**Hand-over after the visit to a parts dealer**

Owners of one family of late-1970s cars can no longer get the inside door opening handle: the pull handle that works the door latch through a rod. The dealer wants 20,000 a year for one side. The mirrored handle follows later.

**Fit (the car is fixed)**
- One M6 screw, with its nut behind the panel.
- A panel slot 28 mm wide and 15 mm long. Its edge nearest the screw is 99 mm from the screw's centre and has a 1.8 mm rim.
- The panel's face at the screw lies 3.5 mm deeper than at the slot. The panel is 1.8 mm thick there.
- Between them is an opening 44 mm wide and 55 mm long, starting 17 mm from the screw.
- A straight 3/16 inch rod comes from the latch, beyond the screw, behind the panel. It has a 10 mm clip.
- Room: 165 x 55 mm along the door. From the panel's face at the slot, 45 mm into the cabin with the grip at rest, and 25 mm behind at any time.

**Use**
- The latch needs up to 65 N at the rod and 20 mm of travel towards the slot.
- Opening may take 50 N at the fingers, 70 mm from the pivot. The handle alone may take 9 N of that.
- Fingers need 20 mm between grip and panel.
- It must take a 200 N pull or push on the grip with no permanent set.
- At 30 g, as for door latches, it must not move the rod by itself.
- 50,000 pulls in a dry cabin, −30 to +80 °C, without rattling at rest.
- At most 170 g. The visible part must match the car's bright trim.

**Money and shop**

Works cost should stay under 4 euros. We make small metal car fittings. The tool budget will not pay for two complete sets, one per side, and one fitter assembles at a bench.

The designer's answer:

Lengthwise positions are from the pivot, with the latch and screw on one side and the grip on the other. The "far" wall is the one beside the lever, the "near" wall the one beside the spring.

## What the door and the hand ask

1. **The latch sets the working load.** At full pull the rod acts 39 mm below the pivot and the spring adds 602 N mm. The fingers need (65 × 39 + 602) / 70 = 45 N.
2. **The rough hand sets the strength.** A 200 N pull at 70 mm is 14,000 N mm. Less the spring's 602, over a stop about 22 mm below the pivot, that puts 610 N on the end stop. A 200 N push puts (14,000 + 486) / 33 = 439 N on the rest stop.

## Getting the rod past the panel

3. **Grip and arm are one bell crank.** Pulling the grip out swings a short arm behind the panel and draws the rod towards the slot.
4. **The rod hole is 39 mm from the pivot.** At rest it lies 32 mm below the pivot, and the rod passes 1.3 mm under the panel at the screw. On the same slope, a 35 mm arm would run the rod into the panel. A 45 mm arm would reach 27 mm behind the panel, where 25 mm is free.
5. **The swing is 36°.** It moves the rod hole 23.1 mm along the door. A 30° swing would give only 19 mm.
6. **The rod hooks in from the far side.** It then runs about 6 mm beside the M6 nut. From the spring's side it would meet the nut.

## A bracket that serves both sides

7. **One steel stamping, 2 mm S355, zinc plated.** It is 124.6 mm long. A tongue hooks behind the slot's rim with a 2.0 mm gap for 1.8 mm, and a 6.6 mm hole takes the screw.
8. **Why not thinner.** The roots of the pad's notch and tongue should begin to yield at 60 to 70 N on the grip (an estimate, to be tested). Bending strength goes with thickness squared, so 1.5 mm sheet would yield from about 34 N, below the 45 N working pull.
9. **Two walls carry the pivot.** Each has a seat pressed 1 mm inward. The seats' inner faces are 40.8 mm apart.
10. **It is symmetric except for the pivot holes,** 8 mm and 6.4 mm. For the mirrored handle their two punches change places, so one set of bracket dies serves both sides. The mirrored lever needs its own casting die, and its spring is wound the other way.
11. **The floor provides both stops.** A lip drawn up at 30° stops the arm at rest. The window's edge, 12 mm to the grip's side of the pivot, stops a finger on the lever at 36°. 

## A grip that looks right and must not bend

12. **The lever is a zinc die casting (ZP5), plated with copper, nickel and chromium.** At 200 N its stress is estimated at 225 MPa, close to the alloy's yield when cool, and zinc weakens towards 80 °C. Plated ABS would see 225 × 45 / 200 = 51 MPa at the working pull, about its whole strength.
13. **The underside is cored.** This saves metal and keeps the walls even. Without the 1.5 mm raised panel on top, the roof grows from 1.5 mm near the tip to 3.8 mm at the heel, as the bending moment does.

## One spring that also holds the lever sideways

14. **A torsion spring sits round the pivot beside the lever.** It has about 13 turns of 1.7 mm music wire and a rate of about 3.2 N mm per degree. Wound up 152° at rest it gives 486 N mm, and 602 at full pull. That is 6.9 to 8.6 N at the fingers, which leaves 0.4 N for friction. Holding the 73 g lever at 30 g takes about 475 N mm, so ours holds it to 30 × 486 / 475 = 30.7 g on paper, only 2% over the limit. Twelve turns of 1.8 mm wire, at 4.4 N mm per degree, would then ask (475 + 36 × 4.4) / 70 = 9.0 N and leave nothing for friction. At full pull our wire is stressed to about 1,410 MPa, some 70% of its strength, so the spring is stress-relieved after winding.
15. **Why so many turns.** Half as many would double the rate and ask (486 + 36 × 6.4) / 70 = 10.2 N. The long coil also fills the 25.4 mm beside the hub and goes solid within 1 mm, so no spacer is needed.
16. **A shouldered, semi-tubular rivet is the pivot.** Its shank is 7.88 mm in an 8 mm bore. The shoulder keeps the near wall from closing on the lever while the end is rolled over.

## Making it at 20,000 a year

| Piece | Process | What it asks of the shape |
|---|---|---|
| Bracket | Progressive die, then a second die that draws the lip, trims and pierces; tumble, zinc plate | One thickness, rounded corners, pivot holes pierced after bending so that they line up |
| Lever | Hot-chamber die casting; ream, polish, plate | 1° of draft, rounded edges for the plating, slides for the eye and thrust bosses |
| Spring | CNC wire former; stress relief at about 230 °C; zinc plate and bake | Straight legs, wound so that the pull closes the coil |
| Rivet | Cold heading in three blows; knurl, zinc plate | No undercut, a shallow hollow |

No piece is bought finished. Screw, rod and clip belong to the car.

## Assembly at the bench

1. Lay the bracket in a nest.
2. Lower the lever between the walls with its arm through the window, 4 mm towards the grip's end, then slide it back so that the arm goes under the lip.
3. Bring the spring up through the window. A fixture holds it wound and in line.
4. Push the greased rivet through from the far side and press its knurled neck home.
5. Roll the hollow end over, then check swing and return.

## Check against the brief

| Target | Verdict |
|---|---|
| Slot, screw, panel step, opening | Met: a 24 mm tongue in the 28 mm slot, 0.2 mm of play on the rim, a foot 3.5 mm deeper, and a spring leg, the widest part in the opening, that reaches 20.4 mm from its middle, with 22 mm each side |
| 165 x 55 mm along the door | Met: about 147 x 48.7 mm |
| 45 mm into the cabin, 25 mm behind | Met: 37.7 mm at rest, and 21 mm behind at full pull, where the arm is lowest |
| 20 mm for fingers | Met: about 27 mm to the panel at the tip, the tightest place clear of the bracket's walls |
| 20 mm of rod travel | Met: 23.1 mm |
| 50 N to open | Met by calculation: 45 N before friction |
| 9 N for the handle alone | Not shown: 8.6 N at full pull leaves 0.4 N for friction and the spring's tolerance; to be tested with the spring limits below |
| 200 N with no set | Missed: the pad yields locally from 60 to 70 N. I expect 0.03 to 0.1 mm of set, to be tested. Near 80 °C the lever may yield too: the grip must be deepened beside the hub and its stress worked out again |
| No rod movement at 30 g | Not shown: the calculated 30.7 g leaves too little for the spring's tolerance and its relaxation in heat. Its torque at rest must stay between 475 and 630 − 36 × 3.2 = 515 N mm, less friction. If the spring can't be held to that, the grip's tip must be lighter; to be tested |
| 50,000 pulls, −30 to +80 °C | To be tested |
| No rattle | To be tested: the preload presses the arm on the lip with 486 / 33 = 15 N. It doesn't take up the tongue's 0.2 mm on the rim, which needs a pressed pip or a soft strip |
| 170 g | Missed: 182 g |
| Bright trim | Met by the chromium; shade to be compared |
| 4 euros, tool budget | Not costed: pieces and tools, with the second lever die, must be priced before release. Served by the shared bracket dies, the coil as spacer and only four pieces |
| One fitter at a bench | To be tested: four pieces and one fixture |

**Still to be put right**

The model that follows doesn't have these changes yet. Its release waits for them, for the tests and prices named above, and for the dealer's answer on the mass.
- The pad is flat, with no stiffening bead. It must be stiffened to carry 200 / 60 = 3.3 times the load, and tested, which adds die work.
- The grip must be deepened beside the hub. That raises the 475 N mm the spring must hold, so the spring's limits must be worked out again.
- The tongue needs a pip or a soft strip against rattling.
- The mass is over because the sheet stays at 2 mm. Thinner sheet would weaken the pad again, so I ask the dealer: will 182 g do, plus a few grams for the stiffer pad and the deeper grip?

**Trade-offs I accept**
- The rod hole's distance, set by the panel, leaves a leverage of only about 2.3 at the grip's tip.
- The eye's rim, formed by the slides, has no draft.

design.py (build123d, millimetres) builds the pieces and their assembly, and ends with product, the parts list, where each made piece names the folder of its shop programs. Its other words: bodies: what moves as one, the first standing still; joins: how the copies of a body hold; joints: a tree, each at 0 in the pose drawn; stops: copies that meet at the end of a range; springs: their two ends; order: each copy with the way it comes from, and how far; show: about six seconds of the product at work; stands: false if it is held, hung or bolted down; mounted: what a wall, door or bench holds; set: formed after fitting; part_of: the larger machine; yearly: how many are made in a year; spec: the ratings, loads, sizes and flows of such a product.

FILE: design.py
"""Inside door opening handle: a chrome lever, riveted into a stamped bracket, with a torsion spring."""
from math import asin, atan2, cos, degrees, hypot, radians, sin, sqrt, tan

from build123d import *


# An outline is a list of corners: two coordinates and the corner's radius.

# Bracket. Origin: on the floor's upper face, under the middle of the pivot.
SHEET, BEND_R = 2, 1.6
PIVOT_Z = 21
PAD_X, PAD_Y = -66.2, 21.2
PAD_HOLE_D, PAD_HOLE_X, PAD_HOLE_Y = 4.5, -34.8, 11.7
PAD_SLOT_X, PAD_SLOT_L, PAD_SLOT_W, PAD_SLOT_R = -61.5, 4.8, 9, 0.9
TONGUE_X, TONGUE_Y, TONGUE_DROP, TONGUE_ANGLE = -55.5, 12, 4, 45  # hooks behind a 1.8 rim of the door panel
OPENING_X, OPENING_Y, OPENING_R = -59, 14.7, 1.3
WALL_Y, WALL_X0, WALL_X1 = 23.4, -29.3, 30.8
FLOOR_Y = WALL_Y - SHEET - BEND_R  # where the walls' bends begin
NOSE_X, NOTCH_X = -31.2, -34
WALL_HOLE_D, WALL_HOLES = 4.5, [(-10, 7.5), (24.8, 7.3)]
SLOT_X, SLOT_Z0, SLOT_Z1, PRONG_X = 12.8, 11.4, 15.5, 19.6
SEAT_D, SEAT_DEPTH, SEAT_RUN = 14, 1, 5  # each seat runs out through its wall's peak
SEAT_Y = WALL_Y - SHEET - SEAT_DEPTH  # the seats' inner faces
BORE_D, TAIL_HOLE_D = 8, 6.4
BAY_X0, BAY_X1, BAY_Z, BAY_R = -12, 13, 2.3, 0.6  # the window runs through both bends here, with tight corners
WINDOW_Y, WINDOW_X1 = 15, 25.3
LIP_X0, LIP_X1, LIP_Y, LIP_ANGLE = 24.2, 28.7, 11.2, 30  # drawn up at the window's end: the rest stop
LIP_ROOT = LIP_X1 + 1  # where the floor is flat again
RAMP_X, RAMP_Y, RAMP_ANGLE, FOOT_DROP = 33, 18.8, 27, 3.5
FOOT_X, FOOT_Y = 58.4, 24.3
FIXING_D, FIXING_X = 6.6, 48.5  # ISO 273 medium clearance for M6

PAD = [(PAD_X, PAD_Y, 3), (NOTCH_X, PAD_Y, 1.2), (NOTCH_X, 15, 1.1), (NOSE_X, FLOOR_Y, 0)]
TONGUE = [(-49.4, TONGUE_Y, 3), (-45, 6, 1)]
OPENING = [(OPENING_X, TONGUE_Y, OPENING_R), (OPENING_X, OPENING_Y, OPENING_R), (-45, OPENING_Y, 5),
           (-42.8, 9.6, 0.9), (-40.8, 9.6, 0.9)]
WINDOW = [(-25.2, 11, 2.5), (BAY_X0, WINDOW_Y, 1)]
WINDOW_END = [(BAY_X1, WINDOW_Y, 1), (28, WINDOW_Y, 1.2), (WINDOW_X1, 12, 2)]
WALL_END = [(WALL_X1, SLOT_Z0, 8), (SLOT_X, SLOT_Z0, 1), (SLOT_X, SLOT_Z1, 1), (PRONG_X, 16, 1.5), (PRONG_X, 21.5, 1.5)]
WALL_PEAK = [(8.5, 24.8, 4), (-1, 29.3, 7)]
WALL_NOSE = (WALL_X0, BEND_R, 0)
FOOT = [(39.8, RAMP_Y, 1.5), (43, FOOT_Y, 1.5), (53.5, FOOT_Y, 1.5), (FOOT_X, 19, 1.5)]

# Lever. Origin: on the pivot axis, in the middle of the grip's width.
GRIP_Y, GRIP_W = 12.5, 14.4
SIDE = GRIP_W / 2
CROWN_X, CROWN_Z, CROWN_R = -41.5, 13.2, 260  # summit and radius of the grip's face
TIP_X, TIP_R, HEEL_X, HEEL_R = -89.4, 1.3, 5.6, 4
DRAFT, DRAFT_Z = 1, 15  # widths hold at this height
EDGE_R, SMALL_R = 1, 0.6
PANEL_X0, PANEL_X1, PANEL_W, PANEL_H = -86, -12.6, 10.8, 1.5
CHEEK, CORE_X0, CORE_X1, SKIRT_Z = 4.3, -82, 5.6, -4.5  # the cored underside
TIP_ROOF, HEEL_ROOF = 1.5, 3.8  # the roof thickens with the bending moment
ARM_ANGLE, ARM_TOP, ARM_UNDER, ARM_END = 54, 7, -6.4, 34  # the arm is measured along and across its slope
EYE_ALONG, EYE_ACROSS, EYE_R = 39, -0.8, 5
EYE_Y, EYE_W, CRANK_ALONG = -2.5, 3.6, 30  # the arm's end is cranked toward the far wall
ROD_D, ROD_MOUTH_D = 5, 5.8  # the car's 3/16 inch latch rod hooks in from the far side and runs under the foot
LAND_X0, LAND_X1 = 24.4, 27.1  # the flat that rests under the lip
LUG_X0, LUG_X1, LUG_Y, LUG_Z, LUG_TOP, HOOK_W = 14.2, 19.5, -13.4, -17.2, 7.6, 2.4
BOSS_D, BOSS_Y0, BOSS_Y1, MOUTH_D = 12, -7.5, 7.8, 9.6  # thrust bosses; the far one's mouth leads the rivet in
SWING, FINGER_W = 36, 5.2  # a finger on the far cheek ends the swing on the window's edge

HEEL = [(8.7, 4, 5), (9.2, -2.1, 3)]
HUB = [(8.4, -9.5, 2), (-6.4, -9.5, 6)]
UNDERSIDE = [(-14.4, 5.7, 7), (-36, 8.3, 200), (-66, 9, 80), (-86.6, 3.6, 2)]
FINGER_BACK = [(7, -27, 1.2), (7.8, 3.5, 0), (4, 8.2, 0), (-11, 8.2, 0)]  # runs up into the roof

# Spring. Origin: on the pivot axis, midway between the walls.
WIRE, COIL_D, TURNS = 1.7, 12.5, 13  # close wound: the coil is also the spacer that keeps the lever at the far seat
MOVING_LEG, FIXED_LEG = 32, 29.5
PRELOAD = 152  # degrees that it is wound up at rest
COIL_R = (COIL_D - WIRE) / 2
COIL_Y0, COIL_Y1 = WIRE / 2 - SEAT_Y, GRIP_Y + BOSS_Y0 - WIRE / 2
FIXED_LEG_LEAN = degrees(atan2(-BAY_X0, PIVOT_Z + SHEET) - asin(COIL_D / 2 / hypot(BAY_X0, PIVOT_Z + SHEET)))
WRAP = 360 * TURNS + 90 - FIXED_LEG_LEAN + ARM_ANGLE
PITCH = (COIL_Y1 - COIL_Y0) * 360 / WRAP

# Rivet. Origin: on its axis, midway between the walls.
PLAY = 0.12  # plating takes half of it
SHANK_D, TUBE_D = BORE_D - PLAY, TAIL_HOLE_D - 0.1  # the near wall is clamped on the shoulder between them
NECK_D, NECK_L = BORE_D + 0.08, 1.7  # knurled, and pressed into the far wall
HEAD_D, HEAD_H, HOLLOW_DEPTH, LEAD = 12, 2, 4, 0.4
HOLLOW_D, RIM_D = 4.7, 10.6


def outline(corners, arch=None):
    """A face through the corners, each rounded by its radius. With arch, its first side is an arc of that radius."""
    points = [corner[:2] for corner in corners]
    with BuildSketch() as face:
        with BuildLine():
            if arch:
                RadiusArc(*points[:2], arch)
            Polyline(points[1 if arch else 0:] + points[:1])
        make_face()
        for u, v, radius in corners:
            if radius:
                fillet(face.vertices().sort_by_distance((u, v, 0))[0], radius)
    return face.sketch


def both_sides(corners):
    """The corners, and their mirror image about the first axis on the way back."""
    return corners + [(u, -v, r) for u, v, r in reversed(corners)]


def turned(u, v, angle):
    return u * cos(radians(angle)) - v * sin(radians(angle)), u * sin(radians(angle)) + v * cos(radians(angle))


def joggle(x0, x, drop, angle, x1):
    """Side view of sheet from x0 to x1, which steps down at x."""
    run, back, outer = drop / tan(radians(angle)), SHEET * tan(radians(angle / 2)), BEND_R + SHEET
    return outline([(x0, 0, 0), (x, 0, outer), (x + run, -drop, BEND_R), (x1, -drop, 0), (x1, -drop - SHEET, 0),
                    (x + run - back, -drop - SHEET, outer), (x - back, -SHEET, BEND_R), (x0, -SHEET, 0)])


def under_lip(x):
    """The height of the lip's underside at x."""
    return (LIP_X1 - x) * tan(radians(LIP_ANGLE)) - SHEET / cos(radians(LIP_ANGLE))


def seated_sheet():
    """The far wall with its seat pressed in, before it is trimmed."""
    outside = Plane.XZ.offset(-WALL_Y)
    with BuildPart() as sheet:
        with BuildSketch(outside), Locations((0, BEND_R)):
            Rectangle(2 * WALL_X1, 2 * PIVOT_Z, align=(Align.CENTER, Align.MIN))
        extrude(amount=SHEET)
        for depth, mode in (SHEET, Mode.ADD), (0, Mode.SUBTRACT):
            with BuildSketch(outside.offset(depth)), Locations((0, PIVOT_Z + SEAT_RUN / 2)):
                SlotCenterToCenter(SEAT_RUN, SEAT_D + 2 * SEAT_DEPTH, rotation=90)
            extrude(amount=SEAT_DEPTH, taper=45, mode=mode)
    return sheet.part


def bracket_wall():
    """The far wall with its seat and its bend."""
    bay = [(BAY_X0, BEND_R, 0), (BAY_X0, BAY_Z, BAY_R), (BAY_X1, BAY_Z, BAY_R), (BAY_X1, BEND_R, 0)]
    bend_axis = Axis((NOSE_X, FLOOR_Y, BEND_R), (-1, 0, 0))
    with BuildPart() as wall:
        add(seated_sheet())
        with BuildSketch(Plane.XZ.offset(-WALL_Y)):
            add(outline([*bay, (WALL_X1, BEND_R, 0), *WALL_END, *WALL_PEAK, WALL_NOSE]))
            with Locations(*WALL_HOLES):
                Circle(WALL_HOLE_D / 2, mode=Mode.SUBTRACT)
        extrude(amount=SHEET + SEAT_DEPTH, mode=Mode.INTERSECT)
        with BuildSketch(Plane.XY.offset(BEND_R)):
            for x0, x1 in (NOSE_X, BAY_X0), (BAY_X1, WALL_X1):
                with Locations(((x0 + x1) / 2, WALL_Y - SHEET / 2)):
                    Rectangle(x1 - x0, SHEET)
        revolve(axis=bend_axis, revolution_arc=90)
        # The wall's sloping edge winds on through the bend
        lead = Vector(WALL_X0 - NOSE_X, 0, 0) / 90
        sector = outline([(*turned(r, 0, a), 0) for r, a in [(0.5, -100), (8, -100), (8, 20), (0.5, 20)]])
        start = Plane.YZ.shift_origin((0, FLOOR_Y, BEND_R)).offset(NOSE_X - 10 * lead.X)
        add(Solid.extrude_linear_with_rotation(start * sector.face(), start.origin, 110 * lead, 110), mode=Mode.SUBTRACT)
    return wall.part


def make_bracket():
    wall = bracket_wall()
    with BuildPart() as tongue:
        with BuildSketch(Plane.XZ):
            add(joggle(OPENING_X, TONGUE_X, TONGUE_DROP, TONGUE_ANGLE, 0))
        extrude(amount=TONGUE_Y, both=True)
        with BuildSketch():
            add(outline(both_sides([(OPENING_X, TONGUE_Y, 0), *TONGUE])))
        extrude(amount=-TONGUE_DROP - SHEET, mode=Mode.INTERSECT)
    with BuildPart() as lip:  # a ridge with round ends; the window takes its back half
        rise, back = (LIP_X1 - LIP_X0) * tan(radians(LIP_ANGLE)), SHEET * tan(radians(LIP_ANGLE / 2))
        section = outline([(LIP_X0, rise, 0), (LIP_X1, 0, BEND_R), (LIP_ROOT, 0, 0), (LIP_ROOT, -SHEET, 0),
                           (LIP_X1 - back, -SHEET, BEND_R + SHEET), (LIP_X0, under_lip(LIP_X0), 0)])
        with BuildSketch(Plane.XZ.offset(-LIP_Y)):
            add(section)
        revolve(axis=Axis((LIP_X0, LIP_Y, 0), (0, 0, 1)), revolution_arc=180)
        mirror(about=Plane.XZ)
        with BuildSketch(Plane.XZ):
            add(section)
        extrude(amount=LIP_Y, both=True)
    with BuildPart() as bracket:
        # Pad, floor, ramp and foot
        with BuildSketch(Plane.XZ):
            add(joggle(PAD_X, RAMP_X, FOOT_DROP, RAMP_ANGLE, FOOT_X))
        extrude(amount=FOOT_Y, both=True)
        with BuildSketch(), Locations((LIP_X0, 0)):
            SlotCenterToCenter(2 * LIP_Y, 2 * (LIP_ROOT - LIP_X0), rotation=90)
        extrude(amount=-SHEET, mode=Mode.SUBTRACT)
        add(lip.part)
        with BuildSketch():
            add(outline(both_sides([*PAD, (WALL_X1, FLOOR_Y, 0), (WALL_X1, RAMP_Y, 0.9), *FOOT])))
            window = [*WINDOW, (BAY_X0, WALL_Y, 0), (BAY_X1, WALL_Y, 0), *WINDOW_END]
            add(outline(both_sides(window)), mode=Mode.SUBTRACT)
            add(outline(both_sides([(OPENING_X + OPENING_R + 0.1, TONGUE_Y, 0), *OPENING])), mode=Mode.SUBTRACT)
            with Locations((PAD_SLOT_X, 0)):
                RectangleRounded(PAD_SLOT_L, PAD_SLOT_W, PAD_SLOT_R, mode=Mode.SUBTRACT)
            with Locations((PAD_HOLE_X, PAD_HOLE_Y), (PAD_HOLE_X, -PAD_HOLE_Y)):
                Circle(PAD_HOLE_D / 2, mode=Mode.SUBTRACT)
            with Locations((FIXING_X, 0)):
                Circle(FIXING_D / 2, mode=Mode.SUBTRACT)
        extrude(amount=FOOT_DROP + SHEET, both=True, mode=Mode.INTERSECT)
        add([tongue.part, wall])
        mirror(wall, about=Plane.XZ)
        # Pivot holes: the rivet's neck in the far wall, its tube in the near one
        for d, reach in (BORE_D, -WALL_Y), (TAIL_HOLE_D, WALL_Y):
            with BuildSketch(Plane.XZ), Locations((0, PIVOT_Z)):
                Circle(d / 2)
            extrude(amount=reach, mode=Mode.SUBTRACT)
    return bracket.part


def on_crown(x, rise=0):
    """The point at x on the grip's face, or on a face that lies so much above it."""
    return x, CROWN_Z - CROWN_R + sqrt((CROWN_R + rise) ** 2 - (x - CROWN_X) ** 2)


def on_arm(along, across):
    return turned(along, across, -ARM_ANGLE)


def on_slope(x, across=ARM_TOP):
    """The point at x on the arm's upper edge, or on a line parallel to it."""
    return x, across / cos(radians(ARM_ANGLE)) - x * tan(radians(ARM_ANGLE))


def rod_hole(side):
    """The middle of the rod hole, on the eye's near (-1) or far (1) face."""
    x, z = on_arm(EYE_ALONG, EYE_ACROSS)
    return x, EYE_Y + side * EYE_W / 2, z


def plate(profile, y0, y1, draft=DRAFT):
    """The side profile from y0 to y1, narrowing downward by the draft."""
    depth = 60
    lean = depth * tan(radians(draft))
    with BuildPart() as part:
        with BuildSketch(Plane.XZ):
            add(profile)
        extrude(amount=GRIP_W, both=True)
        with BuildSketch(Plane.YZ):
            Polygon((y0, DRAFT_Z), (y0 + lean, DRAFT_Z - depth), (y1 - lean, DRAFT_Z - depth), (y1, DRAFT_Z), align=None)
        extrude(amount=-2 * TIP_X, both=True, mode=Mode.INTERSECT)
    return part.part


NEAR, FAR = 0, -1


def rim(part, *ends):
    """The edges round the part's near or far side face, or both."""
    sides = part.faces().filter_by(GeomType.PLANE).filter_by(lambda face: abs(face.normal_at().Y) > 0.9).sort_by(Axis.Y)
    return [edge for end in ends for edge in sides[end].outer_wire().edges()]


def make_lever(as_cast=False):
    mid_cheek = SIDE - CHEEK / 2
    with BuildPart() as core:  # the room under the grip and between the cheeks
        room = [(*on_crown(CORE_X0, -TIP_ROOF), 1.5), (*on_crown(CORE_X1 - 2, -HEEL_ROOF), 2), (CORE_X1 + 0.5, 2.5, 3),
                (CORE_X1 + 1, SKIRT_Z, 0.8), (20, SKIRT_Z, 0), (20, -20, 0), (CORE_X0 - 2, -20, 0)]
        add(plate(outline(room, CROWN_R), CHEEK - SIDE, SIDE - CHEEK, -DRAFT))
        fillet(rim(core, NEAR, FAR), SMALL_R)
    with BuildPart() as arm:
        root_x = HEEL[0][0]
        corners = [(ARM_END, ARM_TOP, 1.2), (ARM_END, ARM_UNDER, 1.2), (0, ARM_UNDER, 0)]
        root = [(root_x - 0.8, 4.6, 0), (*on_slope(root_x), 6)]
        add(plate(outline(root + [(*on_arm(along, across), r) for along, across, r in corners]), -SIDE, CHEEK - SIDE))
        fillet(rim(arm, FAR), SMALL_R)
    with BuildPart() as eye:  # flat on both sides, for the rod's clip
        land = [(x, under_lip(x) - PIVOT_Z, 0.8) for x in (LAND_X0, LAND_X1)]
        eye_x, _, eye_z = rod_hole(1)
        with BuildSketch(Plane.XZ.offset(-EYE_Y)):
            with Locations((eye_x, eye_z)):
                Circle(EYE_R)
            add(outline([*land, (eye_x + EYE_R, eye_z, 0), (*on_arm(EYE_ALONG, EYE_ACROSS - EYE_R), 0),
                         (*on_arm(CRANK_ALONG, EYE_ACROSS - EYE_R), 1), (*on_arm(CRANK_ALONG, ARM_TOP - 0.7), 1)]))
        extrude(amount=EYE_W / 2, both=True)
        fillet(rim(eye, NEAR, FAR), SMALL_R)
    with BuildPart() as finger:  # carries on the hub's slope; at full pull its face lies flat on the window's edge
        face = [(*turned(BAY_X0, z - PIVOT_Z, SWING), r) for z, r in [(1.5, 4), (-3.5, 1.5)]]
        slope = [(*((a + b) / 2 for a, b in zip(UNDERSIDE[0][:2], HUB[-1][:2])), 0), (*HUB[-1][:2], 20)]
        add(plate(outline(face + FINGER_BACK + slope), SIDE - FINGER_W, SIDE))
        fillet(rim(finger, NEAR), SMALL_R)
    with BuildPart() as lug:  # hooks over the spring's moving leg
        roof = [(*on_slope(x, LUG_TOP), 0.8) for x in (LUG_X0, LUG_X1)]
        add(plate(outline([*roof, (LUG_X1, LUG_Z, 0.8), (LUG_X0, LUG_Z, 2.5)]), LUG_Y, -mid_cheek + 0.8))
        fillet(rim(lug, NEAR, FAR), SMALL_R)
        groove = [(*on_arm(along, across), 0) for along, across in [(0, COIL_D / 2), (MOVING_LEG, COIL_D / 2), (MOVING_LEG, 0), (0, 0)]]
        add(plate(outline(groove), LUG_Y + HOOK_W, 0, -DRAFT), mode=Mode.SUBTRACT)
    with BuildPart() as panel:
        top = [(*on_crown(x, PANEL_H), 1.2) for x in (PANEL_X0, PANEL_X1)]
        sunk = [(*on_crown(x, -PANEL_H), 0) for x in (PANEL_X1 + 0.3, CROWN_X, PANEL_X0 - 0.3)]
        add(plate(outline(top + sunk, CROWN_R + PANEL_H), -PANEL_W / 2, PANEL_W / 2, -2 * DRAFT))
        fillet([e for e in rim(panel, NEAR, FAR) if e.center().Z > on_crown(e.center().X, -1)[1]], EDGE_R)
    with BuildPart() as lever:
        grip = [(*on_crown(TIP_X), TIP_R), (*on_crown(HEEL_X), HEEL_R), *HEEL, *HUB, *UNDERSIDE]
        add(plate(outline(grip, CROWN_R), -SIDE, SIDE))
        add(core.part, mode=Mode.SUBTRACT)
        fillet(lever.edges(Select.NEW), SMALL_R)  # where the fingers lie
        add([arm.part, finger.part])
        fillet(rim(lever, NEAR, FAR), EDGE_R)
        add([panel.part, lug.part, eye.part])
        for start, end in (-mid_cheek, BOSS_Y0), (mid_cheek, BOSS_Y1):  # thrust bosses
            with BuildSketch(Plane.XZ.offset(-start)):
                Circle(BOSS_D / 2)
            extrude(amount=start - end)
        with Locations(*[Plane(rod_hole(side), z_dir=(0, side, 0)) for side in (-1, 1)]):
            CounterSinkHole(ROD_D / 2, ROD_MOUTH_D / 2, EYE_W, counter_sink_angle=90)
        if not as_cast:
            with Locations(Plane((0, BOSS_Y1, 0), z_dir=(0, 1, 0))):
                CounterSinkHole(BORE_D / 2, MOUTH_D / 2, counter_sink_angle=90)
    return lever.part


def spring_legs():
    """Each leg's tip and the point where it leaves the coil: the fixed leg, then the moving one."""
    fixed = [Vector(x, COIL_Y0, z) for x, z in (turned(-COIL_R, -along, -FIXED_LEG_LEAN) for along in (FIXED_LEG, 0))]
    moving = [Vector(x, COIL_Y1, z) for x, z in (on_arm(along, COIL_R) for along in (MOVING_LEG, 0))]
    return fixed, moving


def make_spring():
    """The fixed leg bears on the window's edge, the moving leg under the lug. The pull winds the coil up."""
    legs, centre = spring_legs(), Vector(0, COIL_Y0, 0)
    coil = Plane(centre, x_dir=legs[0][1] - centre, z_dir=(0, 1, 0)) * Edge.make_helix(PITCH, COIL_Y1 - COIL_Y0, COIL_R)
    with BuildPart() as spring:
        with BuildSketch(Plane(coil @ 0, z_dir=coil % 0)):
            Circle(WIRE / 2)
        sweep(path=coil, is_frenet=True)
        for end, (tip, root) in zip(spring.faces().filter_by(GeomType.PLANE).sort_by(Axis.Y), legs):
            extrude(end, amount=(tip - root).length, dir=tip - root)
    return spring.part


def rivet_section(tail):
    """Half the rivet's section, head up, with a straight tube that stands so far out of the seat."""
    neck, shank, tube, hollow, seat = NECK_D / 2, SHANK_D / 2, TUBE_D / 2, HOLLOW_D / 2, SEAT_Y + SHEET
    nose = [(tube, 2 * LEAD - seat - tail, 0), (tube - LEAD, -seat - tail, 0)] if tail else [(tube, -seat, 0)]
    return outline([(0, seat + HEAD_H, 0), (HEAD_D / 2, seat + HEAD_H, 1.5), (HEAD_D / 2, seat, 0.3), (neck, seat, 0),
                    (neck, seat - NECK_L, 0), (shank, SEAT_Y, 0), (shank, -SEAT_Y, 0.2), (tube, -SEAT_Y, 0), *nose,
                    (hollow, -seat - tail, 0), (hollow, HOLLOW_DEPTH - seat, 0.5), (0, HOLLOW_DEPTH + 1 - seat, 0)])


def make_rivet(tail=0):
    """A shouldered, semi-tubular rivet along z. With a tail, it is the rivet before its rim is rolled over."""
    curl = (RIM_D - HOLLOW_D) / 4
    with BuildPart() as rivet:
        with BuildSketch(Plane.XZ):
            add(rivet_section(tail))
        revolve(axis=Axis.Z)
        if not tail:
            with BuildSketch(Plane.XZ), Locations((HOLLOW_D / 2 + curl, -SEAT_Y - SHEET)):
                Circle(curl)
                Circle(curl - (TUBE_D - HOLLOW_D) / 2, mode=Mode.SUBTRACT)
                Rectangle(RIM_D, RIM_D, align=(Align.CENTER, Align.MIN), mode=Mode.SUBTRACT)
            revolve(axis=Axis.Z)
    return rivet.part


PIVOT = Vector(0, 0, EYE_R - on_arm(EYE_ALONG, EYE_ACROSS)[1])  # the arm's eye is the lowest point

if __name__ == "__main__":
    assembly = Compound(children=[
        Location(PIVOT - (0, 0, PIVOT_Z)) * make_bracket(),  # Bracket-1
        Location(PIVOT + (0, GRIP_Y, 0)) * make_lever(),  # Lever-1
        Location(PIVOT) * make_spring(),  # Spring-1
        Location(PIVOT, (-90, 0, 0)) * make_rivet(),  # Rivet-1
    ])

product = {
    "name": "Inside door opening handle",
    "yearly": 20000,
    "part_of": "car door",
    "stands": False,
    # The door holds the tongue and one screw in the foot; the rivet, fast in both walls, closes the channel against twisting
    "mounted": ["Bracket-1"],
    "pieces": {
        # Cold-forming strip S355MC
        "Bracket": {"folder": "bracket", "material": "structural steel S355", "finish": "zinc steel"},
        # Die-casting alloy ZP5, under copper, nickel and chromium
        "Lever": {"folder": "lever", "material": "zinc", "finish": "chrome"},
        # Music wire to ASTM A228
        "Spring": {"folder": "spring", "material": "spring steel", "finish": "zinc steel"},
        "Rivet": {"folder": "rivet", "material": "cold-heading steel C10C", "finish": "zinc steel", "set": True},
    },
    "bodies": {"bracket": ["Bracket-1", "Rivet-1", "Spring-1"], "lever": ["Lever-1"]},  # one spring leg goes with the lever
    "joins": [["Rivet-1", "Bracket-1", "press"], ["Rivet-1", "Bracket-1", "stake"]],
    "joints": [{"name": "pull", "type": "hinge", "on": "bracket", "moves": "lever", "at": PIVOT + (0, GRIP_Y, 0),
                "axis": [0, 1, 0], "range": [0, SWING]}],
    "stops": [{"joint": "pull", "at": at, "between": ["Lever-1", "Bracket-1"]} for at in (0, SWING)],
    "springs": [{"copy": "Spring-1", "from": ["bracket", PIVOT + spring_legs()[0][0]], "to": ["lever", PIVOT + spring_legs()[1][0]]}],
    "order": [
        {"put": ["Bracket-1"]},
        {"put": ["Lever-1"], "path": [[-4, 0, 0], [0, 0, 50]]},
        # A fixture holds the spring wound up and in line until the rivet is in
        {"put": ["Spring-1"], "from": [0, 0, -1], "travel": 45},
        {"put": ["Rivet-1"], "from": [0, 1, 0], "travel": 55},  # it goes in greased
    ],
    "show": 2 * [{"move": {"pull": SWING}, "seconds": 2}, {"move": {"pull": 0}, "seconds": 1}],
    "spec": {"loads": [{"joint": "pull", "newtons": 200}]},
}
